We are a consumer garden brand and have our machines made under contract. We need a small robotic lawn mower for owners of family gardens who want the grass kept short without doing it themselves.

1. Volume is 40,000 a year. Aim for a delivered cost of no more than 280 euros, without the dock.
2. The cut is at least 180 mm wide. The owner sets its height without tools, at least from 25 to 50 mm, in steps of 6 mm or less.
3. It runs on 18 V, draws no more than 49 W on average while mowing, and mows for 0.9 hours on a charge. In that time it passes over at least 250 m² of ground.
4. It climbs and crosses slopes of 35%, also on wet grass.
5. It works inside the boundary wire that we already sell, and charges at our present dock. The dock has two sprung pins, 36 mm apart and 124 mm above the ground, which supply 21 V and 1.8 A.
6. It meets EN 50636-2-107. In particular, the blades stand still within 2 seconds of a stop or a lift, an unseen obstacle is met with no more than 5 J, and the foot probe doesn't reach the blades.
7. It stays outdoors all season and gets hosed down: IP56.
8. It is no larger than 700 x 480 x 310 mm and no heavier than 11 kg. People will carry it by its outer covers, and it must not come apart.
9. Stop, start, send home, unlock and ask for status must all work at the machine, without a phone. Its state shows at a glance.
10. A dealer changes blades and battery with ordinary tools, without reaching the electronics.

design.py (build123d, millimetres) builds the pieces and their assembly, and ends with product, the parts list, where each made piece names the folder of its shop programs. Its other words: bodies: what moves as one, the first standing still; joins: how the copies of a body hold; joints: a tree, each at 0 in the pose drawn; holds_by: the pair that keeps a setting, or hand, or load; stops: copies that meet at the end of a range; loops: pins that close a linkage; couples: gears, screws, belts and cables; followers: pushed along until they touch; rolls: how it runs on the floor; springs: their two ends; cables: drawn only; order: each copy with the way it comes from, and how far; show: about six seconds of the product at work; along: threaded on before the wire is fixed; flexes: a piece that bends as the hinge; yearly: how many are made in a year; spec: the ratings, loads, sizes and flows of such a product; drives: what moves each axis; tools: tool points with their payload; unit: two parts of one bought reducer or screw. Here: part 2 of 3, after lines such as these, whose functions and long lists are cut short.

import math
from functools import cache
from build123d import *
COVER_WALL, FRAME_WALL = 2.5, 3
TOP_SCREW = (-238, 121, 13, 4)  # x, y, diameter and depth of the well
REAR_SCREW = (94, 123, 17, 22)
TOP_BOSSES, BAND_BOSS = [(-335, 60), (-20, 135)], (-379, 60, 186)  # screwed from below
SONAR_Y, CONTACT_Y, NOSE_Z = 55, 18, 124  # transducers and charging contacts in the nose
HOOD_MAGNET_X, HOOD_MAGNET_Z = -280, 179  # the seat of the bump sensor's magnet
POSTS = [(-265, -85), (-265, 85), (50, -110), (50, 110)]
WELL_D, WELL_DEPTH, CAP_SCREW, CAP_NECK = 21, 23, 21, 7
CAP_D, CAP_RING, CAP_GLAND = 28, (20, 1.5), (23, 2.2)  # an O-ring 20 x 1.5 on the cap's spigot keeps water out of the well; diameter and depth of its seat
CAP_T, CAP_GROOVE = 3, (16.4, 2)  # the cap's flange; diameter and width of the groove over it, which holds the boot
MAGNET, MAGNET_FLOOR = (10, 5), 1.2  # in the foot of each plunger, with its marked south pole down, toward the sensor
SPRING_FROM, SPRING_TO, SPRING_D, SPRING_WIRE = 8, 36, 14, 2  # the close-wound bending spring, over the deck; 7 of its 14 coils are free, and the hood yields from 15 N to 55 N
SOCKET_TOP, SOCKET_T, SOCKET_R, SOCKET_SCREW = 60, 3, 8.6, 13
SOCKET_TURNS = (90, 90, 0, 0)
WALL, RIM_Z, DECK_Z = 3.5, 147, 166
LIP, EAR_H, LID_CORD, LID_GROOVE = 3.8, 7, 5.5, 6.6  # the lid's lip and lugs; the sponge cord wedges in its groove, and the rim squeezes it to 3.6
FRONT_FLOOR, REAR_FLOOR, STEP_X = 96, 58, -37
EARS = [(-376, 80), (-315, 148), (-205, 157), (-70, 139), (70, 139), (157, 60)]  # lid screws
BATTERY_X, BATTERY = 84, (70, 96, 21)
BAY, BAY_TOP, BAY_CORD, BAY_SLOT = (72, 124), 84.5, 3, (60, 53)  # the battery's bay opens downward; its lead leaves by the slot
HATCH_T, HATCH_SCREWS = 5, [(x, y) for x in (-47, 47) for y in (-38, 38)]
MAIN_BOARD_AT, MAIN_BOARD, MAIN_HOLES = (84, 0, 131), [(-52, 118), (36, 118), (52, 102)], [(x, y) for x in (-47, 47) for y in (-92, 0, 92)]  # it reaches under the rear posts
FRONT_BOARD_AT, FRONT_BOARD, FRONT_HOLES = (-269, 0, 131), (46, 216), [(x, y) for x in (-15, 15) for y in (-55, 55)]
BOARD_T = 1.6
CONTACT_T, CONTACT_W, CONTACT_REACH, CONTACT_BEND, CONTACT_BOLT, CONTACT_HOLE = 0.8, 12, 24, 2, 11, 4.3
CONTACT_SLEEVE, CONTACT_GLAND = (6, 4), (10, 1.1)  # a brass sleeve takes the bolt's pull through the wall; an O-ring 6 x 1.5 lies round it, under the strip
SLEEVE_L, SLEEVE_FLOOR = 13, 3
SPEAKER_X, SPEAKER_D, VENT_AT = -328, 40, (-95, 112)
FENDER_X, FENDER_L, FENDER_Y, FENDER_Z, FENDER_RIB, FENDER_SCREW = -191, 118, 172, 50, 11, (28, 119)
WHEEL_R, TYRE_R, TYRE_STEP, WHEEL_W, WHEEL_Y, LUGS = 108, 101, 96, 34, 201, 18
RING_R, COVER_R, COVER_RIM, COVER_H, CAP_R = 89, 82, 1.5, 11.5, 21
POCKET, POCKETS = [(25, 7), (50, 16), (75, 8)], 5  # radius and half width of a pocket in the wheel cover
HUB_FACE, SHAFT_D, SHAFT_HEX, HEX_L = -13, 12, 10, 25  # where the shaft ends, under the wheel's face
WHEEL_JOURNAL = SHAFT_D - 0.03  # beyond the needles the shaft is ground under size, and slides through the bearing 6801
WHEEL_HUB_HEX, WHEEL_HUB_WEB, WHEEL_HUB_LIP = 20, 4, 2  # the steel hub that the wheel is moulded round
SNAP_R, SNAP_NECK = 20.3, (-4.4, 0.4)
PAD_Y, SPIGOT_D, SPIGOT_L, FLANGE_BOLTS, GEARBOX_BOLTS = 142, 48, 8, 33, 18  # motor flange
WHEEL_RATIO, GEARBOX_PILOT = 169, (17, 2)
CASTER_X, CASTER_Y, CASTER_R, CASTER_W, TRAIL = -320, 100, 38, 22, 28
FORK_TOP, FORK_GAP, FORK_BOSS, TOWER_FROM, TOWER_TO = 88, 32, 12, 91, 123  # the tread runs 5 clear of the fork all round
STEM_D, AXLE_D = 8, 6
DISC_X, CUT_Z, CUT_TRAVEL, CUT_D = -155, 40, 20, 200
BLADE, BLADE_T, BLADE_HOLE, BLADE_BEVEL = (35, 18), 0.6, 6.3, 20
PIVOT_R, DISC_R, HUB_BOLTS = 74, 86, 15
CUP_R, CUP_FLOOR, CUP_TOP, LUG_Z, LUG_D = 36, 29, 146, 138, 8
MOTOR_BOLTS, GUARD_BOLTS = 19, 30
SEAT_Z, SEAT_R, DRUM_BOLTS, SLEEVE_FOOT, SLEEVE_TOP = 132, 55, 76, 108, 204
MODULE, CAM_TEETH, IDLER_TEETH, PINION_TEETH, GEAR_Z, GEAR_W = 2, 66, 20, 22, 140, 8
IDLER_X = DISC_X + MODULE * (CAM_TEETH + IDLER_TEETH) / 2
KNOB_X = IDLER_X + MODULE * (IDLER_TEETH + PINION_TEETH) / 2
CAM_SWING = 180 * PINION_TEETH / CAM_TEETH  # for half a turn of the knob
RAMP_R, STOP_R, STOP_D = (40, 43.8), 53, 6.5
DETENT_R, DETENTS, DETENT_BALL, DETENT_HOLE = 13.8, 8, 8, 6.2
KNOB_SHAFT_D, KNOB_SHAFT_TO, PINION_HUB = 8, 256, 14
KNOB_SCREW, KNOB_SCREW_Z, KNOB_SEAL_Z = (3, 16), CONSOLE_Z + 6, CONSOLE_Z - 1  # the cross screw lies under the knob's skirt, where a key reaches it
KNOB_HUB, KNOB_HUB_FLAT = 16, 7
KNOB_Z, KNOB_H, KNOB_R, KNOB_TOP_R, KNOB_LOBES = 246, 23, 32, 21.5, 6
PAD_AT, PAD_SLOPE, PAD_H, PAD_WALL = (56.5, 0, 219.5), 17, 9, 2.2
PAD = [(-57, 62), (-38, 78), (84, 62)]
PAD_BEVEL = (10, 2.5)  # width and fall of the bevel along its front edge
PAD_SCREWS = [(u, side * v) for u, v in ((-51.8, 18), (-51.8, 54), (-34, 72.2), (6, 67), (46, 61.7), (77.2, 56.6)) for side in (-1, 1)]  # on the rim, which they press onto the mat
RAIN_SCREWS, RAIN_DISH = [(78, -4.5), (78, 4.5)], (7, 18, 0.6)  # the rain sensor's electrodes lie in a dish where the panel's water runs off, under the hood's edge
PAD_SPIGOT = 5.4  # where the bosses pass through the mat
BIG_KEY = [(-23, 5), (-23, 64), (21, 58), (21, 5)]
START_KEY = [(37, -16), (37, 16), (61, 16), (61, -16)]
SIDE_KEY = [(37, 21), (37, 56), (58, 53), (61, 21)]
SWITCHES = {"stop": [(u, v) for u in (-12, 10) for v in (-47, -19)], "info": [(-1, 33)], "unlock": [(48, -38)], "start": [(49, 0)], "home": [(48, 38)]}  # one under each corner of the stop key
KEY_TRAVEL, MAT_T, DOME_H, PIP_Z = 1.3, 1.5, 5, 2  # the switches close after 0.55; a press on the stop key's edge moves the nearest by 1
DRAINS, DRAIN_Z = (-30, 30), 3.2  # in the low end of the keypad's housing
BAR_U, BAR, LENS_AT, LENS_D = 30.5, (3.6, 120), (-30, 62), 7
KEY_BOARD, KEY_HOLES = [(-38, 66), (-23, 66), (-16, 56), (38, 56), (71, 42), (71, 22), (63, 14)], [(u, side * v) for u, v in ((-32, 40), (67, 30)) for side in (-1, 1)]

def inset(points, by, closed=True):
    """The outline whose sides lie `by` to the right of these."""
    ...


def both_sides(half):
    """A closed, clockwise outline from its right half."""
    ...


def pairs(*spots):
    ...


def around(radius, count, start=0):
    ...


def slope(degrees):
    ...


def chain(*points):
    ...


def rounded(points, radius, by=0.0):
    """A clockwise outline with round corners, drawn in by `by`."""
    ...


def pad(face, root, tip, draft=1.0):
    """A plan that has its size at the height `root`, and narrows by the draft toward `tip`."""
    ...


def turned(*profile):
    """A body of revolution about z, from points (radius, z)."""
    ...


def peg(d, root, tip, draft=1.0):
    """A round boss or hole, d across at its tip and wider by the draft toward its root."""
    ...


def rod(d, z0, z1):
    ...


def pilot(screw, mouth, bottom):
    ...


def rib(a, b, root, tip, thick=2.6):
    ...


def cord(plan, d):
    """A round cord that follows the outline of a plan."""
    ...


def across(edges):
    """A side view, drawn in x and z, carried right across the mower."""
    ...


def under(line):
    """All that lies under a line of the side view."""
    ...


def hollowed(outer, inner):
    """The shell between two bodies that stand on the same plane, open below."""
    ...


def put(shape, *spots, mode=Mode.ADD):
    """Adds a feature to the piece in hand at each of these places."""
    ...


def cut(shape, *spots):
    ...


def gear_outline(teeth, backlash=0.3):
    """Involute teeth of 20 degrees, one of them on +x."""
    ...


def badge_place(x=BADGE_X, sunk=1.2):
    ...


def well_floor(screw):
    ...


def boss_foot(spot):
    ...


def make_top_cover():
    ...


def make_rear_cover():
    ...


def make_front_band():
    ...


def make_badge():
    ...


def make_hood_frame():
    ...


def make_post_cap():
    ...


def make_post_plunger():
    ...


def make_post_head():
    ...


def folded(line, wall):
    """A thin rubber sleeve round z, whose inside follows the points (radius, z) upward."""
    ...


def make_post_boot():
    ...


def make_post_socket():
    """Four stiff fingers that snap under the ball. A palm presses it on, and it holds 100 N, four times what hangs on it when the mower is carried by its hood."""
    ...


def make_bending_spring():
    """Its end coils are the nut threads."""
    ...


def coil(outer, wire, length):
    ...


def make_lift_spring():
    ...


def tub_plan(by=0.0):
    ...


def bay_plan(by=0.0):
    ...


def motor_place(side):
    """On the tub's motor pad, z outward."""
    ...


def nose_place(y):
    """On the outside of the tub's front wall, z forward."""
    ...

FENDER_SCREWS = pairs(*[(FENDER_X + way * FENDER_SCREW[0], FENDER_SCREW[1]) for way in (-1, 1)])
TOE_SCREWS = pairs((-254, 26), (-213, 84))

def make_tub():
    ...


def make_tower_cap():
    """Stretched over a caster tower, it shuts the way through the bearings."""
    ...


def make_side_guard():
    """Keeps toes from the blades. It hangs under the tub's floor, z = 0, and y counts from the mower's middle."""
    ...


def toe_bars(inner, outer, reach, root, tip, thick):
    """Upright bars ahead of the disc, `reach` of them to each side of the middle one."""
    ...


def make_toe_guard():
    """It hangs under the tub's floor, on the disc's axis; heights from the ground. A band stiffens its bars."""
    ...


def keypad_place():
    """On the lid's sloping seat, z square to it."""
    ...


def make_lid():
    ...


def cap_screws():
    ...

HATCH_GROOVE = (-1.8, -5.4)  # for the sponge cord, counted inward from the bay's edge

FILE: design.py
def make_battery_hatch():
    """z = 0 is its seat under the tub; the battery lies on its spigot and ribs."""
    with BuildPart() as hatch:
        put(pad(rounded(oblong(BAY[0] + 32, BAY[1] + 18), 8), -2, -HATCH_T))
        put(pad(bay_plan(HATCH_GROOVE[1] - 2), -2, 0) - pad(bay_plan(HATCH_GROOVE[1]), 0, -2))
        put(peg(7.5, -2, 0), *HATCH_SCREWS)
        cut(pad(bay_plan(HATCH_GROOVE[1]), 0, -2))
        put([pad(bay_plan(HATCH_GROOVE[0]), -2, 0), pad(bay_plan(0.4), -2, WALL)])
        cut(pad(bay_plan(2.6), WALL, -2))
        put([rib((x, 1.5 - BAY[1] / 2), (x, BAY[1] / 2 - 1.5), -2, WALL) for x in (-12, 12)])
        put([rib((x, y), (x + 12, y), -2, WALL + 11) for x in (-28, 16) for y in (-BATTERY[1] / 2 - 1.4, BATTERY[1] / 2 + 1.4)])
        cut(peg(3.9, -HATCH_T, 0), *HATCH_SCREWS)
    return hatch.part


CONTACT_LINE = [(6, CONTACT_T / 2), (-20, CONTACT_T / 2), (-20, CONTACT_REACH), (-5.5, CONTACT_REACH)]


def make_charging_contact():
    """A hook whose foot is bolted to the nose; the dock's sprung pin meets its other leg."""
    with BuildPart() as contact:
        with BuildSketch(Plane.XZ):
            with BuildLine():
                FilletPolyline(*CONTACT_LINE, radius=CONTACT_BEND + CONTACT_T / 2)
            trace(line_width=CONTACT_T)
        extrude(amount=CONTACT_W / 2, both=True)
        cut(rod(CONTACT_HOLE, -1, 2))
    return contact.part


def make_sensor_sleeve():
    with BuildPart() as sleeve:
        put(turned((5, 0), (10.25, 0), (10.45, SLEEVE_L), (12.5, SLEEVE_L), (12.3, SLEEVE_L + 2), (7.75, SLEEVE_L + 2), (7.75, SLEEVE_FLOOR), (5, SLEEVE_FLOOR)))
    return sleeve.part


def board(outline, holes, d=3.2):
    with BuildPart() as plate:
        with BuildSketch():
            add(rounded(outline, 2))
            with Locations(*holes):
                Circle(d / 2, mode=Mode.SUBTRACT)
        extrude(amount=BOARD_T)
    return plate.part


def oblong(length, width):
    return both_sides([(-length / 2, width / 2), (length / 2, width / 2)])


def make_main_board():
    return board(both_sides(MAIN_BOARD), MAIN_HOLES)


def make_front_board():
    return board(oblong(*FRONT_BOARD), FRONT_HOLES)


def make_keypad_board():
    return board(both_sides(KEY_BOARD), KEY_HOLES, 2.7)


# ---- Keypad: z = 0 is its seat on the lid
def other_side(outline):
    return [(u, -v) for u, v in outline[::-1]]


KEYS = {"stop": (other_side(BIG_KEY), 5), "info": (BIG_KEY, 5), "unlock": (other_side(SIDE_KEY), 4), "start": (START_KEY, 4), "home": (SIDE_KEY, 4)}  # outline, and height over the panel
PAD_UNDER = PAD_H - PAD_WALL
KEY_FOOT, MAT_SQUEEZED = PAD_UNDER - 1.2, MAT_T - 0.3


def bar_plan(grow=0.0):
    return Pos(BAR_U, 0) * rounded(oblong(*BAR), 1.2, -grow)


def drains(reach):
    return [Pos(0, v, DRAIN_Z) * Rot(0, 90, 0) * rod(2.2, PAD[-1][0] - 4, PAD[-1][0] + reach) for v in DRAINS]


def make_keypad_housing():
    wide, fall = PAD_BEVEL
    top = [(PAD[0][0] - wide, PAD_H - 2 * fall), (PAD[0][0] + wide, PAD_H), (PAD[-1][0] + 5, PAD_H)]
    body = lambda by: pad(rounded(both_sides(PAD), 10, by), MAT_SQUEEZED, PAD_H + 1, 6) & under(inset(top, by, closed=False))
    rain, (long, across_dish, deep) = Pos(RAIN_SCREWS[0][0], 0), RAIN_DISH
    with BuildPart() as housing:
        add(body(0))
        roof = housing.faces().filter_by(lambda face: face.normal_at().Z > 0.9)
        fillet([e for e in roof.edges() if not all(e in face.edges() for face in roof)], 2)
        cut(body(PAD_WALL))
        # Each boss presses the mat round its spigot, which ends the squeeze
        put([(Pos(*spot) * peg(7.2, PAD_H, MAT_SQUEEZED)) & under(inset(top, PAD_WALL - 0.5, closed=False)) for spot in PAD_SCREWS + KEY_HOLES + RAIN_SCREWS])
        put(rod(PAD_SPIGOT, 0, MAT_SQUEEZED), *PAD_SCREWS, *KEY_HOLES, *RAIN_SCREWS)
        cut(pilot(2.9, 0, PAD_UNDER - 0.3), *PAD_SCREWS)
        cut(pilot(2.2, 0, PAD_UNDER - 0.5), *KEY_HOLES)
        cut(rain * Pos(-0.4, 0) * pad(rounded(oblong(long, across_dish), 3), PAD_H, PAD_H - deep, 5))
        cut(peg(3.2, PAD_H, 0, 0.6), *RAIN_SCREWS)
        cut(drains(1))
        cut([pad(rounded(outline, 5, -0.25), PAD_UNDER - 0.1, PAD_H + 1, 0) for outline, _ in KEYS.values()])
        cut(pad(bar_plan(0.05), PAD_UNDER - 0.1, PAD_H + 1, 0))
        cut(rod(LENS_D + 0.1, PAD_UNDER - 0.1, PAD_H + 1), LENS_AT)
    return housing.part


def key_middle(name):
    return tuple(sum(values) / len(values) for values in zip(*SWITCHES[name]))


def key(name):
    outline, proud = KEYS[name]
    low, top = KEY_FOOT, PAD_H + proud
    with BuildPart() as cap:
        put(pad(rounded(outline, 5), PAD_UNDER, top, 1))
        chamfer(cap.edges().group_by(Axis.Z)[-1], 2.6 if proud > 4 else 1.8)
        put(pad(rounded(outline, 5, -1.3), low, PAD_UNDER, 0))
        put(pad(rounded(outline, 5), low, MAT_T + KEY_TRAVEL, 1))  # the skirt ends the stroke on the mat
        cut(pad(rounded(outline, 5, 1.4), MAT_T + KEY_TRAVEL, top - 2.4, 7))
        put(peg(6, top - 2, DOME_H), *SWITCHES[name])  # a boss bears on each dome
        cut(peg(3, DOME_H, top - 2.4), *SWITCHES[name])
    return cap.part


def make_stop_key():
    return key("stop")


def make_info_key():
    return key("info")


def make_unlock_key():
    return key("unlock")


def make_start_key():
    return key("start")


def make_home_key():
    return key("home")


def make_key_mat():
    """Seals the panel, and carries the domes that lift the keys."""
    top, domes = DOME_H + 0.2, [spot for spots in SWITCHES.values() for spot in spots]
    with BuildPart() as mat:
        put(pad(rounded(both_sides(PAD), 10, 0.3), 0, MAT_T, 0))
        put(turned((0, 0), (9, 0), (9, MAT_T), (5.2, top - 0.6), (4.6, top), (0, top)), *domes)
        cut(turned((0, 0), (8.4, 0), (8.2, MAT_T - 0.4), (4.4, top - 1.3), (1.4, top - 1.3), (1.3, PIP_Z), (0, PIP_Z)), *domes)
        put(pad(bar_plan(1.6), 0, 3, 0))  # a clear hood over the lamps
        cut(pad(bar_plan(0.5), 0, 2, 0))
        put(rod(8.4, 0, 3), LENS_AT)
        cut(rod(6.4, 0, 2), LENS_AT)
        cut(rod(PAD_SPIGOT - 0.3, 0, MAT_T), *PAD_SCREWS, *KEY_HOLES, *RAIN_SCREWS)
    return mat.part


def make_light_bar():
    with BuildPart() as bar:
        put(pad(bar_plan(1.5), PAD_UNDER - 1.4, PAD_UNDER, 0))
        put(pad(bar_plan(), PAD_UNDER, PAD_H + 0.3, 1))
    return bar.part


def make_lens():
    with BuildPart() as lens:
        put(turned((0, -1.4), (LENS_D / 2 + 1.2, -1.4), (LENS_D / 2 + 1.2, 0), (LENS_D / 2, 0), (LENS_D / 2 - 0.05, PAD_WALL), (LENS_D / 2 - 1, PAD_WALL + 0.4), (0, PAD_WALL + 0.4)))
    return lens.part


# ---- Drive wheels: z outward, 0 on the wheel's face
WHEEL_HUB_FROM, WHEEL_HUB_TO = HUB_FACE - HEX_L + WHEEL_HUB_LIP, HUB_FACE + WHEEL_HUB_WEB
WHEEL_HUB_BORE, WHEEL_HUB_HOLE = SHAFT_HEX + 0.1, 5.5


def hexagon(across_flats, z0, z1, corner=0.0):
    return pad(rounded(around(across_flats / math.sqrt(3), 6)[::-1], corner), z0, z1, 0)


def wheel_hub_body(z0=WHEEL_HUB_FROM, z1=WHEEL_HUB_TO):
    return hexagon(WHEEL_HUB_HEX, z0, z1, 2)


def make_wheel_hub():
    """Takes the torque from the shaft's hexagon, and the wheel screw's pull."""
    with BuildPart() as hub:
        put(wheel_hub_body())
        cut(hexagon(WHEEL_HUB_BORE, WHEEL_HUB_FROM, HUB_FACE))
        cut(rod(WHEEL_HUB_HOLE, HUB_FACE, WHEEL_HUB_TO))
    return hub.part


def make_drive_wheel():
    middle, hub_end, lip = -WHEEL_W / 2, HUB_FACE - HEX_L, WHEEL_HUB_TO + WHEEL_HUB_LIP
    lug = rounded(both_sides([(TYRE_R - 2.5, 2.6), (WHEEL_R, 1.2)]), 0)
    with BuildPart() as wheel:
        put(turned((0, 0), (RING_R + 1, 0), (TYRE_STEP, -0.3), (TYRE_STEP + 0.5, -1.3), (TYRE_R - 2.5, -1.6), (TYRE_R - 0.4, -4), (TYRE_R, middle), (TYRE_R - 0.4, -WHEEL_W), (TYRE_R - 3.6, -WHEEL_W), (TYRE_R - 4.2, -6), (RING_R + 1, -3.8), (SNAP_R + 3.7, -3.8),
                   (SNAP_R + 3.5, HUB_FACE), (14, HUB_FACE), (13.6, hub_end), (0, hub_end)))
        put([rib(a, b, -3, -26, 3) for a, b in zip(around(SNAP_R + 2, 10), around(TYRE_R - 3, 10))])
        put([rib(a, b, HUB_FACE + 1, -26, 2.8) for a, b in zip(around(12.5, 10), around(SNAP_R + 3, 10))])
        with PolarLocations(0, LUGS):
            add(pad(lug, middle, -2))
        with PolarLocations(0, LUGS, 180 / LUGS):
            add(pad(lug, middle, -WHEEL_W + 1))
        put(turned((COVER_R - 7.4, -1), (COVER_R - 5, -1), (COVER_R - 5.1, 1.4), (COVER_R - 7.3, 1.4)))  # centres the ring
        cut(turned((0, 0), (SNAP_R + 0.7, 0), (SNAP_R + 0.1, -1), (SNAP_R + 0.1, -4), (SNAP_R + 0.6, -4.3), (SNAP_R + 0.45, WHEEL_HUB_TO),
                   (13.6, WHEEL_HUB_TO), (13.2, lip), (8.2, lip), (8, WHEEL_HUB_TO), (0, WHEEL_HUB_TO)))
        cut([wheel_hub_body(), peg(16, hub_end, WHEEL_HUB_FROM, 5)])  # a lip laps each end of the hub
    return wheel.part


def make_wheel_ring():
    with BuildPart() as ring:
        put(turned((COVER_R - 4.4, 0), (RING_R, 0), (RING_R - 0.05, 1.2), (RING_R - 2.6, 4), (RING_R - 4.2, 4.7), (COVER_R + 0.5, 4.7), (COVER_R + 0.2, COVER_RIM), (COVER_R - 4.4, COVER_RIM)))
    return ring.part


def make_wheel_cover():
    wall, rim, floor = 2.2, COVER_RIM, 4.2

    def dome(by):
        crown = Edge.make_bezier((0, 0, COVER_H - by), (COVER_R / 2, 0, COVER_H - by), (COVER_R - by - 0.1, 0, 5 - by))
        body = Solid.revolve(Face(Wire([crown, *chain(crown @ 1, (COVER_R - by, 0, rim), (0, 0, rim), crown @ 0)])), 360, Axis.Z)
        pocket = Solid.make_loft([Pos(0, 0, z) * rounded(both_sides(POCKET), 6, d).outer_wire() for z, d in ((floor - by, 3 - by * 0.6), (COVER_H + 0.5, -1 - by * 1.1))], ruled=True)
        return body - [Rot(0, 0, 90 + 360 * k / POCKETS) * pocket for k in range(POCKETS)]

    with BuildPart() as cover:
        add(hollowed(dome(0), dome(wall)))
        put(turned((SNAP_R - 1.8, COVER_H - 2), (SNAP_R + 0.8, COVER_H - 2), (SNAP_R + 0.6, SNAP_NECK[1]), (SNAP_R - 0.1, SNAP_NECK[1] - 0.2), (SNAP_R - 0.1, -4.1), (SNAP_R + 0.5, SNAP_NECK[0]), (SNAP_R + 0.45, -5), (SNAP_R - 0.5, -8), (SNAP_R - 1.55, -8)))  # snap bead
        cut(turned((CAP_R - 2.5, COVER_H + 1), (CAP_R - 2, COVER_H - 1.1), (CAP_R - 1, COVER_H - 1.1), (CAP_R - 0.5, COVER_H + 1)))
    return cover.part


NEEDLE_Z, BEARING_Z, SEAL_Z, NOSE_END = -SPIGOT_L + 4, -SPIGOT_L + 14.5, -SPIGOT_L + 19.5, 19  # along the motor flange
# Seats for the shaft seal 12 x 22 x 7, the bearing 6801 and the needle bearing HK1210; the bearings' are 0.09 tight, of which heat and damp take 0.07 at most
FLANGE_SEATS = [(11.4, NOSE_END), (10.99, NOSE_END - 0.6), (10.99, SEAL_Z), (10.455, SEAL_Z), (10.455, BEARING_Z), (9.4, BEARING_Z), (9, BEARING_Z - 0.4), (8.3, BEARING_Z - 0.4),
                (7.955, BEARING_Z - 1), (7.955, NEEDLE_Z), (7, NEEDLE_Z)]


def make_motor_flange():
    """Carries the gearmotor and the wheel's bearings, and closes the tub."""
    r, low = SPIGOT_D / 2, -SPIGOT_L
    with BuildPart() as flange:
        with BuildSketch():
            RectangleRounded(60, 60, 7)
        extrude(amount=4, taper=1)
        put(turned((0, 0), (r, 0), (r - 0.1, low + 0.6), (r - 0.6, low), (0, low)))
        cut(turned((0, 4), (r - 1.4, 4), (r - 1.7, low + 4), (0, low + 4)))
        put(peg(27.4, low + 3, NOSE_END, 0.6))
        put([rib(a, b, low + 3, 3.5, 3) for a, b in zip(around(13, 4), around(r - 1, 4))])
        cut(turned((10.2, low), (12.2, low), (11.8, 3), (10.5, 3)) - [rib(a, b, 4, low - 1, 2.6) for a, b in zip(around(9, 4, 45), around(14, 4, 45))])
        cut(turned((0, NOSE_END), *FLANGE_SEATS, (FLANGE_SEATS[-1][0] + 0.1, low), (0, low)))
        seat, deep = GEARBOX_PILOT[0] / 2 + 0.03, GEARBOX_PILOT[1] + 0.3
        cut(turned((0, low), (seat + 0.4, low), (seat, low + 0.4), (seat, low + deep), (0, low + deep)))
        cut(rod(4.4, low, low + 4), *around(GEARBOX_BOLTS, 4, 45))
        cut(peg(4.6, 4, 0), *around(FLANGE_BOLTS, 4, 45))
    return flange.part


# ---- Casters: on the stem's axis, heights from the ground
def knurl_seat(d, mouth, end):
    """The bore for a knurled shaft: tight at its waist, where its two core pins meet, with a lead-in at its mouth."""
    r, way = d / 2, math.copysign(0.6, end - mouth)
    return turned((0, mouth), (r + 0.4, mouth), (r + 0.02, mouth + way), (r - 0.045, (mouth + end) / 2), (r + 0.03, end), (0, end))


def fork_underside():
    """What lies under the fork's edge, from the side."""
    with BuildSketch(mode=Mode.PRIVATE) as side:
        Polygon((-60, 0), (80, 0), (80, FORK_TOP - 8), (TRAIL + 22, FORK_TOP - 8), (TRAIL + 4, CASTER_R - 18), (-12, FORK_TOP - 16), (-60, FORK_TOP - 16), align=None)
        fillet(side.vertices().sort_by_distance((TRAIL, CASTER_R - 18))[0], 8)
    return across(side.edges())


def fork_body(by=0.0):
    half = FORK_GAP / 2 + 4
    return pad(rounded(both_sides([(-17, half), (TRAIL + 29, half)]), 12, by), CASTER_R - 15, FORK_TOP - by, 0.9)


def make_caster_fork():
    with BuildPart() as fork:
        add(fork_body())
        cut(fork_body(3.8))
        cut(fork_underside())
        put(peg(14.4, FORK_TOP - 1, FORK_TOP - FORK_BOSS))
        cut(knurl_seat(STEM_D, FORK_TOP, FORK_TOP - FORK_BOSS))
        cut(Rot(90, 0, 0) * rod(AXLE_D + 0.1, -30, 30), (TRAIL, 0, CASTER_R))
    return fork.part


def make_caster_wheel():
    w, r, hub = CASTER_W / 2, AXLE_D / 2, FORK_GAP / 2 - 0.3
    half = [(r + 0.1, 0), (r + 0.25, hub - 0.5), (r + 0.7, hub), (6.6, hub), (6.9, 1.8), (CASTER_R - 4, 1.8), (CASTER_R - 3.7, w), (CASTER_R - 1.8, w), (CASTER_R - 0.5, w - 4), (CASTER_R, 0)]
    with BuildPart() as wheel:
        put(turned(*half, *[(x, -z) for x, z in half[-2:0:-1]]))
        for way in (-1, 1):
            put([rib(a, b, way, way * (w - 2), 2.4) for a, b in zip(around(6, 6), around(CASTER_R - 3, 6))])
    return wheel.part


STEM_END = FORK_TOP - FORK_BOSS
STEM_PROFILE = [(0, STEM_END), (STEM_D / 2 - 0.6, STEM_END), (STEM_D / 2, STEM_END + 1), (STEM_D / 2, FORK_TOP), (6, FORK_TOP), (6, TOWER_FROM), (STEM_D / 2, TOWER_FROM), (STEM_D / 2, TOWER_TO + 3), (STEM_D / 2 - 0.5, TOWER_TO + 3.5), (0, TOWER_TO + 3.5)]
AXLE_END = FORK_GAP / 2 + 4
AXLE_PROFILE = [(0, -AXLE_END - 2), (4.6, -AXLE_END - 2), (5, -AXLE_END - 1.6), (5, -AXLE_END), (AXLE_D / 2, -AXLE_END), (AXLE_D / 2, AXLE_END + 2.5), (AXLE_D / 2 - 0.5, AXLE_END + 3), (0, AXLE_END + 3)]
STEM_GROOVE, AXLE_GROOVE = (7, TOWER_TO + 0.1, 0.95), (5, AXLE_END + 0.1, 0.75)  # for E-clips DIN 6799 7 and 5: diameter, start, width


def groove(d, z, width):
    return turned((d / 2, z), (d, z), (d, z + width), (d / 2, z + width))


def make_caster_stem():
    with BuildPart() as stem:
        put(turned(*STEM_PROFILE))
        cut(groove(*STEM_GROOVE))
    return stem.part


def make_caster_axle():
    with BuildPart() as axle:
        put(turned(*AXLE_PROFILE))
        cut(groove(*AXLE_GROOVE))
    return axle.part


# ---- Cutting unit: on the disc's axis
SEAL_SEAT, BELLOWS_LIP = CUP_FLOOR - 7, (CUP_FLOOR + 3, CUP_FLOOR + 7)


def make_motor_cup():
    floor = CUP_FLOOR + 3
    with BuildPart() as cup:
        put(turned((0, SEAL_SEAT), (13.7, SEAL_SEAT), (14, CUP_FLOOR), (CUP_R, CUP_FLOOR), (CUP_R, CUP_TOP - 0.6), (CUP_R - 0.6, CUP_TOP), (0, CUP_TOP)))
        for way in (-1, 1):
            put(Rot(90 * way, 0, 0) * turned((0, 30), (LUG_D / 2, 30), (LUG_D / 2, RAMP_R[1] + 1.5), (LUG_D / 2 - 0.5, RAMP_R[1] + 2), (0, RAMP_R[1] + 2)), (0, 0, LUG_Z))
            cut(Rot(90 * way, 0, 0) * rod(3, CUP_R - 0.5, RAMP_R[1] + 2), (0, 0, LUG_Z))
        cut(peg(2 * CUP_R - 7, CUP_TOP, floor, 0.55))
        put(peg(8, floor - 1, floor + 12), *around(GUARD_BOLTS, 4))
        cut(pilot(3.5, CUP_FLOOR, floor + 9), *around(GUARD_BOLTS, 4))
        cut(turned((0, SEAL_SEAT), (11.4, SEAL_SEAT), (10.98, SEAL_SEAT + 0.5), (10.98, CUP_FLOOR), (8.05, CUP_FLOOR), (8.05, floor), (0, floor)))  # shaft seal 12 x 22 x 7, and the motor's pilot
        cut(rod(4.4, CUP_FLOOR, floor), *around(MOTOR_BOLTS, 4, 45))
        cut(turned((CUP_R - 1, BELLOWS_LIP[0]), (CUP_R + 1, BELLOWS_LIP[0]), (CUP_R + 1, BELLOWS_LIP[1]), (CUP_R - 1, BELLOWS_LIP[1])))
    return cup.part


FOLD_FROM, FOLD_TO, FOLDS, BELLOWS_WALL = CUT_Z + BELLOWS_LIP[1] - 1, SEAT_Z - 5, 5, 0.8  # 3 N stretch it to the lowest cut, and the cutter weighs 10
BELLOWS = [(CUP_R + 1.5, FOLD_FROM - 0.5), *[(SEAT_R - 2.5 if k % 2 else CUP_R + 4.5, FOLD_FROM + (FOLD_TO - FOLD_FROM) * k / (2 * FOLDS)) for k in range(1, 2 * FOLDS + 1)], (SEAT_R - 2.5, SEAT_Z - 1.5)]

def make_bellows():
    """Heights from the ground, as it sits at the middle height of cut."""
    low, high = (CUT_Z + z for z in BELLOWS_LIP)
    with BuildPart() as bellows:
        put(folded(BELLOWS, BELLOWS_WALL))
        put(turned((CUP_R - 1.6, low), (CUP_R + 3.2, low), (CUP_R + 3.2, high), (CUP_R - 1.6, high)))  # stretched into the cup's groove
        put(turned((SEAT_R - 3, SEAT_Z - 2.3), (SEAT_R + 3.5, SEAT_Z - 2.3), (SEAT_R + 3.5, SEAT_Z + 0.2), (SEAT_R - 3, SEAT_Z + 0.2)))
    return bellows.part


PLATE_Z = SEAT_Z + 3
STOP_ANGLE = CAM_SWING + 2 * math.degrees(math.asin(STOP_D / 2 / STOP_R))
DETENT_AT, DETENT_FLOOR = (KNOB_X - DISC_X, DETENT_R), SEAT_Z - 12
DETENT_Z = GEAR_Z - math.sqrt(DETENT_BALL ** 2 - DETENT_HOLE ** 2) / 2
DRUM_WAIST = SLEEVE_FOOT + 3  # the cup is guided there, and by its lugs in their slots, 47 higher at the least; it rocks by 0.4 degrees


def make_guide_drum():
    idler, knob = (IDLER_X - DISC_X, 0), (KNOB_X - DISC_X, 0)
    with BuildPart() as drum:
        with BuildSketch(Plane.XY.offset(SEAT_Z)):
            Circle(DRUM_BOLTS + 6)
            with Locations((knob[0] / 2 + 10, 0)):
                RectangleRounded(knob[0], 48, 12)
        extrude(amount=3)
        put(peg(2 * RAMP_R[0] - 1.9, PLATE_Z, SLEEVE_TOP, 0.55))
        put(peg(2 * RAMP_R[0] - 2, SEAT_Z, SLEEVE_FOOT, 0.55))
        cut(turned((0, SLEEVE_FOOT), (CUP_R + 0.8, SLEEVE_FOOT), (CUP_R + 0.23, SLEEVE_FOOT + 0.6), (CUP_R + 0.2, DRUM_WAIST), (CUP_R + 1.1, SLEEVE_TOP), (0, SLEEVE_TOP)))
        cut(pad(Face.make_rect(LUG_D + 1.2, 2 * RAMP_R[1]), SLEEVE_TOP, CUT_Z - CUT_TRAVEL + LUG_Z - LUG_D / 2 - 1, 0.55))
        put([rib((SEAT_R + 14, y), (knob[0] + 12, y), SEAT_Z + 1, SEAT_Z - 7, 3) for y in (-22.4, 22.4)])
        put(peg(STOP_D, PLATE_Z, GEAR_Z - 0.5, 0.6), *[around(STOP_R, 1, 180 + way * STOP_ANGLE)[0] for way in (-1, 1)])
        put(turned((0, PLATE_Z), (6.1, PLATE_Z), (6, GEAR_Z), (4.5, GEAR_Z), (4.4, GEAR_Z + GEAR_W + 0.3), (0, GEAR_Z + GEAR_W + 0.3)), idler)
        cut(pilot(3.5, GEAR_Z + GEAR_W + 0.3, PLATE_Z - 0.5), idler)
        put(turned((0, SEAT_Z - 6), (7, SEAT_Z - 6), (7.1, SEAT_Z), (7.1, PLATE_Z), (7, GEAR_Z), (0, GEAR_Z)), knob)
        cut(turned((0, SEAT_Z - 6), (KNOB_SHAFT_D / 2 + 0.2, SEAT_Z - 6), (KNOB_SHAFT_D / 2 + 0.08, PLATE_Z), (KNOB_SHAFT_D / 2 + 0.15, GEAR_Z), (0, GEAR_Z)), knob)
        put(turned((0, DETENT_FLOOR - 2.5), (6.1, DETENT_FLOOR - 2.5), (6.3, SEAT_Z), (6.3, PLATE_Z), (6.2, GEAR_Z - 0.5), (0, GEAR_Z - 0.5)), DETENT_AT)
        put([rib((knob[0], 6), (knob[0], 9), root, tip, 6) for root, tip in ((SEAT_Z, SEAT_Z - 5.5), (PLATE_Z, GEAR_Z - 1))])
        cut(peg(DETENT_BALL + 0.05, GEAR_Z, DETENT_FLOOR, 0.5), DETENT_AT)
        cut(rod(3.9, SEAT_Z, PLATE_Z), *around(DRUM_BOLTS, 8, 22.5))
    return drum.part


def make_cam_ring():
    rise = CUT_TRAVEL / CAM_SWING  # mm a degree
    middle = CUT_Z + LUG_Z - LUG_D / 2 * math.hypot(1, math.degrees(rise) / RAMP_R[0])
    ramp = Solid.make_loft([Rot(0, 0, 90 + a) * Wire.make_polygon([(RAMP_R[0] - 3, 0, GEAR_Z + 1), (RAMP_R[1] + 3, 0, GEAR_Z + 1), (RAMP_R[1] + 3, 0, middle + a * rise), (RAMP_R[0] - 3, 0, middle + a * rise)]) for a in range(-70, 81, 10)])
    ramp -= Rot(0, 0, 160) * Pos(0, 0, GEAR_Z) * Rot(1, 0, 0) * Solid.make_box(60, 20, 90, Plane((0, 0, -5)))
    tube = turned((RAMP_R[0], GEAR_Z), (RAMP_R[1], GEAR_Z), (RAMP_R[1] - 0.6, SLEEVE_TOP), (RAMP_R[0] + 0.6, SLEEVE_TOP))
    root = MODULE * (CAM_TEETH / 2 - 1.25)
    with BuildPart() as cam:
        extrude(Pos(0, 0, GEAR_Z) * gear_outline(CAM_TEETH), GEAR_W, dir=(0, 0, 1))
        cut(peg(2 * root - 6.4, GEAR_Z + GEAR_W, GEAR_Z + 3))
        cut(rod(2 * RAMP_R[0] + 2, GEAR_Z, GEAR_Z + 3))
        put(tube & rod(100, GEAR_Z, GEAR_Z + GEAR_W))
        put(turned((RAMP_R[0], GEAR_Z), (RAMP_R[0] + 0.1, PLATE_Z), (RAMP_R[1] - 0.5, PLATE_Z), (RAMP_R[1] - 0.4, GEAR_Z)))
        with PolarLocations(0, 2):
            add(ramp & tube)
        put([rib(a, b, GEAR_Z + 2, GEAR_Z + GEAR_W - 1, 2) for a, b in zip(around(RAMP_R[1] - 1, 8, 22.5), around(root - 2, 8, 22.5))])
        put(peg(STOP_D, GEAR_Z, PLATE_Z + 1, 0.6), (-STOP_R, 0))
        cut(peg(2.6, GEAR_Z + 3, PLATE_Z + 3), (-STOP_R, 0))
    return cam.part


def small_gear(teeth, hub):
    """A gear with its web on z = 0."""
    extrude(gear_outline(teeth), GEAR_W, dir=(0, 0, 1))
    cut(peg(MODULE * (teeth - 2.5) - 5, GEAR_W, 3))
    put(peg(hub[0], 2, hub[1]))


def make_idler():
    with BuildPart() as idler:
        small_gear(IDLER_TEETH, (14.6, GEAR_W))
        cut(peg(9.15, 0, GEAR_W, 0.5))
    return idler.part


def make_pinion():
    with BuildPart() as pinion:
        small_gear(PINION_TEETH, (14.6, PINION_HUB))
        cut(knurl_seat(KNOB_SHAFT_D, PINION_HUB, 0))
        cut(rod(DETENT_HOLE, 0, 3), *around(DETENT_R, DETENTS))
    return pinion.part


KNOB_SHAFT_FROM, KNOB_GROOVE = SEAT_Z - 10, (7, SEAT_Z - 7.05, 0.95)


def cross_hole(d, z, y0=-10, y1=10):
    return Pos(0, 0, z) * Rot(-90, 0, 0) * rod(d, y0, y1)


def make_knob_shaft():
    with BuildPart() as shaft:
        put(rod(KNOB_SHAFT_D, KNOB_SHAFT_FROM, KNOB_SHAFT_TO))
        chamfer(shaft.edges().filter_by(GeomType.CIRCLE), 0.5)
        cut(groove(*KNOB_GROOVE))  # for an E-clip DIN 6799 7
        cut(cross_hole(KNOB_SCREW[0], KNOB_SCREW_Z))
    return shaft.part


def make_knob():
    wall = 2.4

    def body(by):
        top = KNOB_H - by
        core = turned((0, 0), (KNOB_R - by, 0), (KNOB_R - by - 0.4, 5), (KNOB_TOP_R - by * 0.7, top), (0, top))
        lobe = Solid.make_loft([Pos(reach / 2, 0, z) * rounded(oblong(reach, width), width / 2 - 0.6, by).outer_wire() for z, reach, width in ((0, KNOB_R + 3, 13), (top, KNOB_TOP_R + 7.5, 8.5))], ruled=True)
        return core + [Rot(0, 0, 30 + 360 * k / KNOB_LOBES) * lobe for k in range(KNOB_LOBES)]

    foot, r = KNOB_SEAL_Z + 3.2 - KNOB_Z, KNOB_SHAFT_D / 2
    with BuildPart() as knob:
        add(hollowed(body(0), body(wall)))
        put(peg(KNOB_HUB, KNOB_H - 1, foot, 0.6) - pad(Pos(0, KNOB_HUB_FLAT + 4.95) * Face.make_rect(20, 10), foot, KNOB_H, 0.6))  # with a flat for the screw's head
        cut(turned((0, foot), (r + 0.6, foot), (r + 0.22, foot + 0.6), (r - 0.05, KNOB_H - wall), (0, KNOB_H - wall)))
        cut(cross_hole(KNOB_SCREW[0] + 0.1, KNOB_SCREW_Z - KNOB_Z))
    return knob.part


DETENT_SPRING = (7.5, 0.9, round(DETENT_Z - 2.85 - DETENT_FLOOR, 1))  # outside, wire and fitted length; its 13 N hold three times the cutter's weight


def make_detent_spring():
    return coil(*DETENT_SPRING)


GUARD_R, GUARD_FOOT, GUARD_MOUTH = CUT_D / 2 + 5, -3, [(-42, 15), (-28, -3)]


def guard_underside():
    """What lies under the guard's edge. It is open ahead over the whole width of cut, but for thin bars, so that the grass meets the blades upright."""
    return across(chain((-140, -30), (-140, GUARD_MOUTH[0][1]), *GUARD_MOUTH, (140, GUARD_FOOT), (140, -30), (-140, -30)))


def make_blade_guard():
    r, low = GUARD_R, CUP_FLOOR - 3
    with BuildPart() as guard:
        put(turned((24, CUP_FLOOR), (52, CUP_FLOOR), (r + 1, 18), (r + 3, 15), (r + 3.5, GUARD_FOOT), (r + 0.5, GUARD_FOOT), (r, 13.5), (r - 1, 15.3), (51.5, low), (40.6, low), (40.3, 12), (38.3, 12), (38, low), (24, low)))
        put([rib(a, b, CUP_FLOOR - 1, 19.5, 2.4) & turned((39, 0), (r, 0), (r, 16), (52, low + 1), (39, low + 1)) for a, b in zip(around(39.5, 8), around(82, 8))])
        cut(guard_underside() - [rod(CUT_D, -40, CUP_FLOOR), *toe_bars(r - 2, r + 6, 10, GUARD_MOUTH[0][1] + 1, GUARD_FOOT - 1, 3)])  # its bars stand behind the toe guard's
        cut(rod(3.9, low, CUP_FLOOR), *around(GUARD_BOLTS, 4))
    return guard.part


DISC_UNDER, HUB_Z = BLADE_T + 0.6, 7.5
HUB_SPIGOT, HUB_FLANGE, HUB_BOSS, HUB_EDGE = (14, HUB_Z - 2.5), (39, HUB_Z + 5), (18, SEAL_SEAT - 1), 0.5  # diameters, and where each ends
BLADE_SHAFT_D, BLADE_JOURNAL, END_THREAD = 8, 12, 14  # an end screw M4 draws the hub against the shoulder between the shaft's two diameters
HUB_KEY, HUB_KEY_Z, HUB_KEY_SUNK, HUB_KEYWAY = (2, 10), HUB_Z + 5.5, 1.2, 5  # parallel key DIN 6885 A 2 x 2 x 10


def make_disc_hub():
    with BuildPart() as hub:
        put([rod(d, HUB_Z, end) for d, end in (HUB_SPIGOT, HUB_FLANGE, HUB_BOSS)])
        cut(rod(BLADE_SHAFT_D, 0, CUP_FLOOR))
        ends = hub.edges().filter_by(GeomType.CIRCLE).group_by(Axis.Z)
        chamfer([ends[0].sort_by(SortBy.RADIUS)[-1], *ends[-1]], HUB_EDGE)
        cut(rod(4, HUB_Z, HUB_FLANGE[1]), *around(HUB_BOLTS, 3, 60))
        Box(HUB_KEYWAY, HUB_KEY[0], CUP_FLOOR, align=(Align.MIN, Align.CENTER, Align.MIN), mode=Mode.SUBTRACT)
    return hub.part


def make_blade_disc():
    low, bore = DISC_UNDER, HUB_SPIGOT[0] / 2 + 0.1
    with BuildPart() as disc:
        put(turned((bore, HUB_Z - 3), (24, HUB_Z - 3), (58, low), (DISC_R, low), (DISC_R - 0.2, low + 7), (DISC_R - 2.6, low + 7), (DISC_R - 2.8, low + 3), (58.2, low + 3), (35.8, HUB_Z - 1.1), (35.5, 18), (33.5, 18), (33.2, HUB_Z - 0.9), (24.2, HUB_Z), (bore, HUB_Z)))
        put([rib(a, b, low + 2.8, low + 6.5, 2.4) for a, b in zip(around(44, 6), around(DISC_R - 1.5, 6))])
        put(peg(11, low + 1, low + 9), *around(PIVOT_R, 3))
        cut(rod(5, low, low + 7.5), *around(PIVOT_R, 3))  # for inserts M4
        cut(rod(4.4, HUB_Z - 3, HUB_Z), *around(HUB_BOLTS, 3, 60))
    return disc.part


BLADE_TIP = CUT_D / 2 - PIVOT_R - 0.3
BLADE_OUTLINE = both_sides([(BLADE_TIP - BLADE[0], BLADE[1] / 2), (BLADE_TIP, BLADE[1] / 2)])


def make_blade():
    """Pivot on the origin; both long edges cut, since the disc reverses."""
    edge, run = BLADE[1] / 2, BLADE_T / slope(BLADE_BEVEL)
    with BuildPart() as blade:
        extrude(rounded(BLADE_OUTLINE, 1), BLADE_T)
        with BuildSketch(Plane.YZ):
            Polygon((-edge, 0), (edge, 0), (edge - run, BLADE_T), (run - edge, BLADE_T), align=None)
        extrude(amount=BLADE[0], both=True, mode=Mode.INTERSECT)
        cut(rod(BLADE_HOLE, 0, BLADE_T))
    return blade.part


SHOULDER, PIVOT_HEAD, PIVOT_L, PIVOT_NECK = DISC_UNDER + 0.1, 3.1, 6, (1.55, 1.1)  # the neck is the M4 thread's relief
PIVOT_PROFILE = [(0, SHOULDER + PIVOT_HEAD), (4.2, SHOULDER + PIVOT_HEAD), (5.5, SHOULDER + 1.1), (5.5, SHOULDER), (3, SHOULDER), (3, 0), (PIVOT_NECK[0], 0),
                 (PIVOT_NECK[0], -PIVOT_NECK[1]), (2, -PIVOT_NECK[1] - 0.1), (2, 0.4 - PIVOT_L), (1.6, -PIVOT_L), (0, -PIVOT_L)]
PIVOT_SOCKET = (3, 2.2)  # across flats, and depth


def make_blade_screw():
    with BuildPart() as screw:
        put(turned(*PIVOT_PROFILE))
        with BuildSketch(Plane.XY.offset(PIVOT_PROFILE[0][1])):
            RegularPolygon(PIVOT_SOCKET[0] / 2, 6, major_radius=False)
        extrude(amount=-PIVOT_SOCKET[1], mode=Mode.SUBTRACT)
    return screw.part


def tapping_screw(d, length, flange=0.0):
    head, high = 1.9 * d, 0.83 * d
    with BuildPart() as screw:
        put(turned((0, -length), (0.1 * d, -length), (d / 2, 0.8 * d - length), (d / 2, 0), (head / 2, 0), (head / 2, 0.55 * high), (0.33 * head, high), (0, high)))
        if flange:
            put(rod(flange, 0, 0.7))
        with BuildSketch(Plane.XY.offset(high)):
            RegularPolygon(0.42 * d, 6)
        extrude(amount=-0.6 * high, mode=Mode.SUBTRACT)
    return screw.part


def button_screw(d, length):
    with BuildPart() as screw:
        put(turned((0, -length), (d / 2 - 0.45, -length), (d / 2, 0.5 - length), (d / 2, 0), (0.95 * d, 0), (0.95 * d, 0.1 * d), (0.8 * d, 0.3 * d), (0.4 * d, 0.55 * d), (0, 0.55 * d)))
        with BuildSketch(Plane.XY.offset(0.55 * d)):
            RegularPolygon(0.31 * d, 6, major_radius=False)
        extrude(amount=-0.35 * d, mode=Mode.SUBTRACT)
    return screw.part


def ring(bore, outer, width, z=0.0):
    with BuildPart() as part:
        put(turned((bore / 2, z), (outer / 2, z), (outer / 2, z + width), (bore / 2, z + width)))
    return part.part


def make_nut(height, d=4, across_flats=7):
    with BuildPart() as nut:
        with BuildSketch():
            RegularPolygon(across_flats / 2, 6, major_radius=False)
            Circle(d / 2, mode=Mode.SUBTRACT)
        extrude(amount=height)
    return nut.part


def make_hub_key():
    """It lies along z, with its underside on x = 0."""
    wide, long = HUB_KEY
    with BuildPart() as parallel_key:
        with BuildSketch(Plane.YZ):
            SlotOverall(long, wide, rotation=90)
        extrude(amount=wide)
    return parallel_key.part


def make_battery_pad():
    with BuildPart() as foam:
        put(pad(Face.make_rect(50, 70), 0, -3, 0))
    return foam.part


def e_clip(groove_d, outer, thick):
    with BuildPart() as clip:
        with BuildSketch():
            Circle(outer / 2)
            Circle(groove_d / 2, mode=Mode.SUBTRACT)
            Rectangle(outer, 0.83 * groove_d, align=(Align.MIN, Align.CENTER), mode=Mode.SUBTRACT)
        extrude(amount=thick)
    return clip.part


def o_ring(bore, cord):
    with BuildPart() as seal:
        Torus((bore + cord) / 2, cord / 2)
    return seal.part


def shaft_seal(d):
    """22 across and 7 wide, the air side on z = 0."""
    r = d / 2
    with BuildPart() as seal:
        put(turned((10.6, 0), (11, 0.7), (11, 6.3), (10.6, 7), (9.7, 7), (9.6, 2), (r + 2.1, 2), (r + 2.5, 5.6), (r + 1.6, 6.6), (r, 5), (r + 1.4, 2), (r + 1.5, 0)))
    return seal.part


NEEDLE_BEARING_BORE = 12  # shaft diameter, inside the needles
NEEDLE_BEARING_OD = 16  # outside diameter, once pressed in
NEEDLE_BEARING_L = 10  # width
NEEDLE_BEARING_NEEDLE = 1.5  # needle diameter
NEEDLE_BEARING_N = 22  # needles
NEEDLE_BEARING_WALL = 0.5  # cup wall


def make_needle_bearing_cup():
    with BuildPart() as cup:
        Cylinder(NEEDLE_BEARING_OD / 2, NEEDLE_BEARING_L)
        fillet(cup.edges().filter_by(GeomType.CIRCLE), 0.8 * NEEDLE_BEARING_WALL)  # drawn and rolled over
        Cylinder(NEEDLE_BEARING_OD / 2 - NEEDLE_BEARING_WALL, NEEDLE_BEARING_L - 2 * NEEDLE_BEARING_WALL, mode=Mode.SUBTRACT)
        Cylinder(NEEDLE_BEARING_BORE / 2 + 0.2 * NEEDLE_BEARING_NEEDLE, NEEDLE_BEARING_L, mode=Mode.SUBTRACT)  # the lips keep the cage in
    return Pos(0, 0, NEEDLE_BEARING_L / 2) * cup.part


def make_needle_bearing_needles():
    middle, room = (NEEDLE_BEARING_BORE + NEEDLE_BEARING_NEEDLE) / 2, NEEDLE_BEARING_L - 2 * NEEDLE_BEARING_WALL
    with BuildPart() as needles:
        Cylinder(middle + 0.25 * NEEDLE_BEARING_NEEDLE, room - 0.2)  # the cage
        Cylinder(middle - 0.2 * NEEDLE_BEARING_NEEDLE, room, mode=Mode.SUBTRACT)
        with PolarLocations(middle, NEEDLE_BEARING_N):
            Cylinder(NEEDLE_BEARING_NEEDLE / 2 - 0.01, room - 0.4 * NEEDLE_BEARING_NEEDLE - 0.6)
    return Pos(0, 0, NEEDLE_BEARING_L / 2) * needles.part


def make_ball():
    with BuildPart() as ball:
        Sphere(DETENT_BALL / 2)
    return ball.part


def make_magnet():
    with BuildPart() as magnet:
        put(rod(MAGNET[0], 0, MAGNET[1]))
    return magnet.part


GEARBOX_END, GEARMOTOR_END, OUTPUT_END = -44, -94, WHEEL_Y + HUB_FACE - PAD_Y + SPIGOT_L  # from the gearbox's face
BRAKE_D, BRAKE_L = 30, 22  # the spring brake on the motor's tail


def make_gearmotor_case():
    """Three planetary stages, 32 across, on a brushless motor with Hall sensors and a spring brake; the face on z = 0."""
    with BuildPart() as case:
        put(turned((0, 0), (23, 0), (23, -5), (16, -5), (16, GEARBOX_END), (18, GEARBOX_END), (18, GEARMOTOR_END + 2), (16, GEARMOTOR_END), (BRAKE_D / 2, GEARMOTOR_END), (BRAKE_D / 2, GEARMOTOR_END - BRAKE_L), (0, GEARMOTOR_END - BRAKE_L)))
        put(rod(GEARBOX_PILOT[0], 0, GEARBOX_PILOT[1]))
        cut(turned((0, GEARBOX_PILOT[1]), (6.05, GEARBOX_PILOT[1]), (6.05, -4), (13.1, -4), (13.1, -10.2), (2.05, -10.2), (2.05, GEARBOX_END - 5), (10.3, GEARBOX_END - 5), (10.3, GEARMOTOR_END + 10), (2.05, GEARMOTOR_END + 10), (2.05, GEARMOTOR_END + 3), (0, GEARMOTOR_END + 3)))
        cut(rod(4, 0, -5), *around(GEARBOX_BOLTS, 4, 45))
        with Locations((18, 0, GEARMOTOR_END + 7)):
            Box(8, 14, 8)  # the lead's socket
    return case.part


def make_gearmotor_rotor():
    with BuildPart() as rotor:
        put(turned((0, -10.3), (2, -10.3), (2, GEARBOX_END - 5.1), (10, GEARBOX_END - 5.1), (10, GEARMOTOR_END + 10.1), (2, GEARMOTOR_END + 10.1), (2, GEARMOTOR_END + 3.1), (0, GEARMOTOR_END + 3.1)))
    return rotor.part


def make_gearmotor_output():
    race_end, journal_from, journal = NEEDLE_Z + NEEDLE_BEARING_L + SPIGOT_L, BEARING_Z + SPIGOT_L, WHEEL_JOURNAL / 2
    with BuildPart() as output:
        put(turned((0, -10.1), (13, -10.1), (13, -4.1), (SHAFT_D / 2, -4.1), (SHAFT_D / 2, race_end), (journal, journal_from),
                   (journal, OUTPUT_END - HEX_L - 1), (SHAFT_D / 2 - 0.6, OUTPUT_END - HEX_L), (0, OUTPUT_END - HEX_L)))
        with BuildSketch(Plane.XY.offset(OUTPUT_END)):
            RegularPolygon(SHAFT_HEX / 2, 6, major_radius=False)
        extrude(amount=-HEX_L - 1)
        cut(turned((SHAFT_HEX / 2 - 0.5, OUTPUT_END), (SHAFT_D / 2, OUTPUT_END), (SHAFT_D / 2, OUTPUT_END - 1.5)))
        cut(rod(5, OUTPUT_END, OUTPUT_END - 14))
    return output.part


BLADE_MOTOR_L = 58


def make_blade_motor_stator():
    """The face on z = 0, the shaft downward."""
    with BuildPart() as stator:
        put(turned((0, -2.5), (8, -2.5), (8, 0), (24, 0), (24, BLADE_MOTOR_L - 2), (22, BLADE_MOTOR_L), (0, BLADE_MOTOR_L)))
        cut(turned((0, -2.5), (BLADE_JOURNAL / 2 + 0.05, -2.5), (BLADE_JOURNAL / 2 + 0.05, 9), (13.3, 9), (13.3, 45), (4.05, 45), (4.05, 54), (0, 54)))
        cut(rod(4, 0, 7), *around(MOTOR_BOLTS, 4, 45))
        with Locations((12, 0, BLADE_MOTOR_L + 3)):
            Box(10, 16, 6)  # the lead's socket
    return stator.part


MOTOR_FACE = CUP_FLOOR + 3
SHAFT_END = HUB_SPIGOT[1] + 0.5 - MOTOR_FACE  # it ends inside the hub


def make_blade_motor_rotor():
    shoulder, r, journal = HUB_BOSS[1] - MOTOR_FACE, BLADE_SHAFT_D / 2, BLADE_JOURNAL / 2
    with BuildPart() as rotor:
        put(turned((0, SHAFT_END), (r - 0.5, SHAFT_END), (r, SHAFT_END + 0.5), (r, shoulder), (journal - 0.6, shoulder), (journal, shoulder + 1.6), (journal, 9.1), (13, 9.1), (13, 44.9), (r, 44.9), (r, 53.9), (0, 53.9)))
        cut(make_hub_key(), (r - HUB_KEY_SUNK, 0, HUB_KEY_Z - MOTOR_FACE))
        cut(rod(4, SHAFT_END, SHAFT_END + END_THREAD))
    return rotor.part


def make_battery():
    """Five cells 18650 side by side in a sleeve, with their protection board."""
    with BuildPart() as battery:
        with BuildSketch(Plane.YZ):
            with Locations((0, BATTERY[2] / 2)):
                RectangleRounded(BATTERY[1] - 2, BATTERY[2] - 3, 8)
                with GridLocations((BATTERY[1] - BATTERY[2]) / 4, 0, 5, 1):
                    Circle(BATTERY[2] / 2)
        extrude(amount=BATTERY[0] / 2, both=True)
        with Locations((6, BATTERY[1] / 2 + 2, 13)):
            Box(12, 14, 7)  # the lead's socket
    return battery.part


def make_transducer():
    with BuildPart() as transducer:
        put(turned((0, -4), (4, -4), (4, 0), (8, 0), (8, 11.5), (7.5, 12), (0, 12)))
    return transducer.part


def make_speaker():
    """Its rim on z = 0, the magnet upward."""
    with BuildPart() as speaker:
        put(turned((17.4, 0), (SPEAKER_D / 2, 0), (SPEAKER_D / 2, 3), (8.5, 3), (8.5, 5.5), (0, 5.5), (0, 1), (6, 2), (17.4, 0.7)))
    return speaker.part


def make_vent():
    with BuildPart() as vent:
        put(turned((0, -3), (8.5, -3), (8.5, 0), (6, 0), (6, WALL), (6.5, WALL), (5.5, WALL + 2.5), (4, WALL + 2.5), (4, -1), (0, -1)))
    return vent.part


def make_ring_terminal(d=4, barrel=4.2):
    with BuildPart() as terminal:
        with BuildSketch():
            Circle(d)
            Rectangle(2 * d + 1, barrel - 0.2, align=(Align.MIN, Align.CENTER))
            Circle(d / 2 + 0.15, mode=Mode.SUBTRACT)
        extrude(amount=0.8)
        put(Rot(0, 90, 0) * rod(barrel, 2 * d - 1, 4 * d), (0, 0, barrel / 2 + 0.2))
    return terminal.part


# ---- Places
FLIP = Rot(180, 0, 0)
SIDES = (-1, 1)  # left, right
UNIT, CUTTER = Pos(DISC_X, 0, 0), Pos(DISC_X, 0, CUT_Z)
KEYPAD, HATCH = keypad_place(), Pos(BATTERY_X, 0, REAR_FLOOR)
ON_POSTS = [Pos(x, y, DECK_Z) for x, y in POSTS]
SOCKETS = [place * Rot(0, 0, turn) for place, turn in zip(ON_POSTS, SOCKET_TURNS)]
ELECTRODES = [KEYPAD * Pos(u, v) * Rot(0, 0, math.copysign(90, v)) for u, v in RAIN_SCREWS]
PADS = [motor_place(side) for side in SIDES]
GEARMOTORS = [place * Pos(0, 0, -SPIGOT_L) * Rot(0, 0, 90) for place in PADS]
WHEELS = [place * Pos(0, 0, WHEEL_Y - PAD_Y) for place in PADS]
CASTERS = [Pos(CASTER_X, side * CASTER_Y) for side in SIDES]
AXLES = [place * Pos(TRAIL, 0, CASTER_R) * Rot(90, 0, 0) for place in CASTERS]
PIVOTS = [CUTTER * Rot(0, 0, 120 * k) * Pos(PIVOT_R, 0) for k in range(3)]
CONTACTS = [nose_place(side * CONTACT_Y) * Pos(CONTACT_BOLT, 0) for side in SIDES]
SONARS = [nose_place(side * SONAR_Y) for side in SIDES]
BATTERY_Z, SPEAKER_Z = REAR_FLOOR + WALL, FRONT_FLOOR + WALL + 1
IDLER_TOP = GEAR_Z + GEAR_W + 0.3

if __name__ == "__main__":
    screw_55, screw_42_long, screw_42, screw_35, screw_29, screw_29_short, screw_22 = (tapping_screw(*size) for size in ((5.5, 19), (4.2, 19), (4.2, 16), (3.5, 13), (2.9, 9.5), (2.9, 6.5), (2.2, 6.5)))
    m3x16, m4x8, m4x12, m5x16, flange_screw = button_screw(3, 16), button_screw(4, 8), button_screw(4, 12), button_screw(5, 16), tapping_screw(2.9, 9.5, 7.5)
    washer_m4, washer_m5, clip_7, clip_5 = ring(4.3, 12, 1), ring(5.3, 15, 1), e_clip(7, 14, 0.9), e_clip(5, 11, 0.7)
    inner_608, outer_608, inner_6801, outer_6801 = ring(8, 12.5, 7), ring(13.1, 22, 7), ring(12, 14.9, 5), ring(15.4, 21, 5)
    needle_cup, needles, wheel_seal, flange_ring, insert = make_needle_bearing_cup(), make_needle_bearing_needles(), shaft_seal(WHEEL_JOURNAL), o_ring(SPIGOT_D, 2), ring(4, 5, 6, -6)
    cap, plunger, head, boot, socket, bending_spring, lift_spring = make_post_cap(), make_post_plunger(), make_post_head(), make_post_boot(), make_post_socket(), make_bending_spring(), make_lift_spring()
    cap_ring = o_ring(*CAP_RING)
    wheel, wheel_hub, wheel_ring, wheel_cover, flange = make_drive_wheel(), make_wheel_hub(), make_wheel_ring(), make_wheel_cover(), make_motor_flange()
    case, rotor, output = make_gearmotor_case(), make_gearmotor_rotor(), make_gearmotor_output()
    fork, caster_wheel, stem, axle = make_caster_fork(), make_caster_wheel(), make_caster_stem(), make_caster_axle()
    blade, blade_screw, magnet, contact, terminal = make_blade(), make_blade_screw(), make_magnet(), make_charging_contact(), make_ring_terminal()
    sleeve, transducer, side_guard, tower_cap, spacer, nut, thin_nut = make_sensor_sleeve(), make_transducer(), make_side_guard(), make_tower_cap(), ring(8.2, 12, TOWER_TO - TOWER_FROM - 14), make_nut(3.2), make_nut(2)
    contact_sleeve, contact_ring, small_terminal, small_nut = ring(CONTACT_HOLE, *CONTACT_SLEEVE), o_ring(CONTACT_SLEEVE[0], 1.5), make_ring_terminal(3, 2.6), make_nut(2.4, 3, 5.5)
    assembly = Compound(children=[
        Pos() * make_tub(),  # Tub-1
        Pos() * make_lid(),  # Lid-1
        Pos(0, 0, RIM_Z + (3 + LID_GROOVE) / 2) * cord(tub_plan(WALL / 2 - 0.15), LID_CORD),  # Lid seal-1
        *[Pos(x, y, RIM_Z + EAR_H) * screw_42_long for x, y in pairs(*EARS)],  # Lid screw
        *[Pos(FENDER_X, 0, FRONT_FLOOR) * Rot(0, 0, 90 - 90 * side) * side_guard for side in SIDES],  # Side guard
        *[Pos(x, y, FRONT_FLOOR - 3) * FLIP * screw_35 for x, y in FENDER_SCREWS],  # Side guard screw
        UNIT * make_toe_guard(),  # Toe guard-1
        *[Pos(x, y, FRONT_FLOOR - 3) * FLIP * screw_35 for x, y in TOE_SCREWS],  # Toe guard screw
        Pos() * make_hood_frame(),  # Hood frame-1
        Pos() * make_top_cover(),  # Top cover-1
        Pos() * make_rear_cover(),  # Rear cover-1
        Pos() * make_front_band(),  # Front band-1
        badge_place() * make_badge(),  # Badge-1
        *[Pos(*at, well_floor(screw)) * screw_55 for screw in (TOP_SCREW, REAR_SCREW) for at in pairs(screw)],  # Cover screw
        *[Pos(*at, boss_foot(spot) - FRAME_WALL) * FLIP * screw_35 for spot in (*TOP_BOSSES, BAND_BOSS) for at in pairs(spot)],  # Hood screw
        Pos(HOOD_MAGNET_X, 0, HOOD_MAGNET_Z - 5) * ring(5, 20, 5),  # Bump magnet-1
        Pos(HOOD_MAGNET_X, 0, HOOD_MAGNET_Z - 5.8) * ring(4.3, 9, 0.8),  # Magnet washer-1
        Pos(HOOD_MAGNET_X, 0, HOOD_MAGNET_Z - 5.8) * FLIP * screw_42,  # Magnet screw-1
        *[place * socket for place in SOCKETS],  # Post socket
        *[place * Pos(x, 0, SOCKET_TOP - SOCKET_T) * FLIP * screw_29 for place in SOCKETS for x in (-SOCKET_SCREW, SOCKET_SCREW)],  # Socket screw
        *[place * head for place in ON_POSTS],  # Post head
        *[place * Pos(0, 0, SPRING_FROM) * bending_spring for place in ON_POSTS],  # Bending spring
        *[place * plunger for place in ON_POSTS],  # Post plunger
        *[place * Pos(0, 0, MAGNET_FLOOR - WELL_DEPTH) * magnet for place in ON_POSTS],  # Lift magnet
        *[place * Pos(0, 0, 3 - WELL_DEPTH) * lift_spring for place in ON_POSTS],  # Lift spring
        *[place * cap for place in ON_POSTS],  # Post cap
        *[place * Pos(0, 0, CAP_RING[1] / 2 - CAP_GLAND[1]) * cap_ring for place in ON_POSTS],  # Cap O-ring
        *[place * boot for place in ON_POSTS],  # Post boot
        *[Pos(x, y, DECK_Z + CAP_T) * screw_29 for x, y in cap_screws()],  # Cap screw
        KEYPAD * make_keypad_housing(),  # Keypad housing-1
        KEYPAD * make_key_mat(),  # Key mat-1
        KEYPAD * make_stop_key(),  # Stop key-1
        KEYPAD * make_info_key(),  # Info key-1
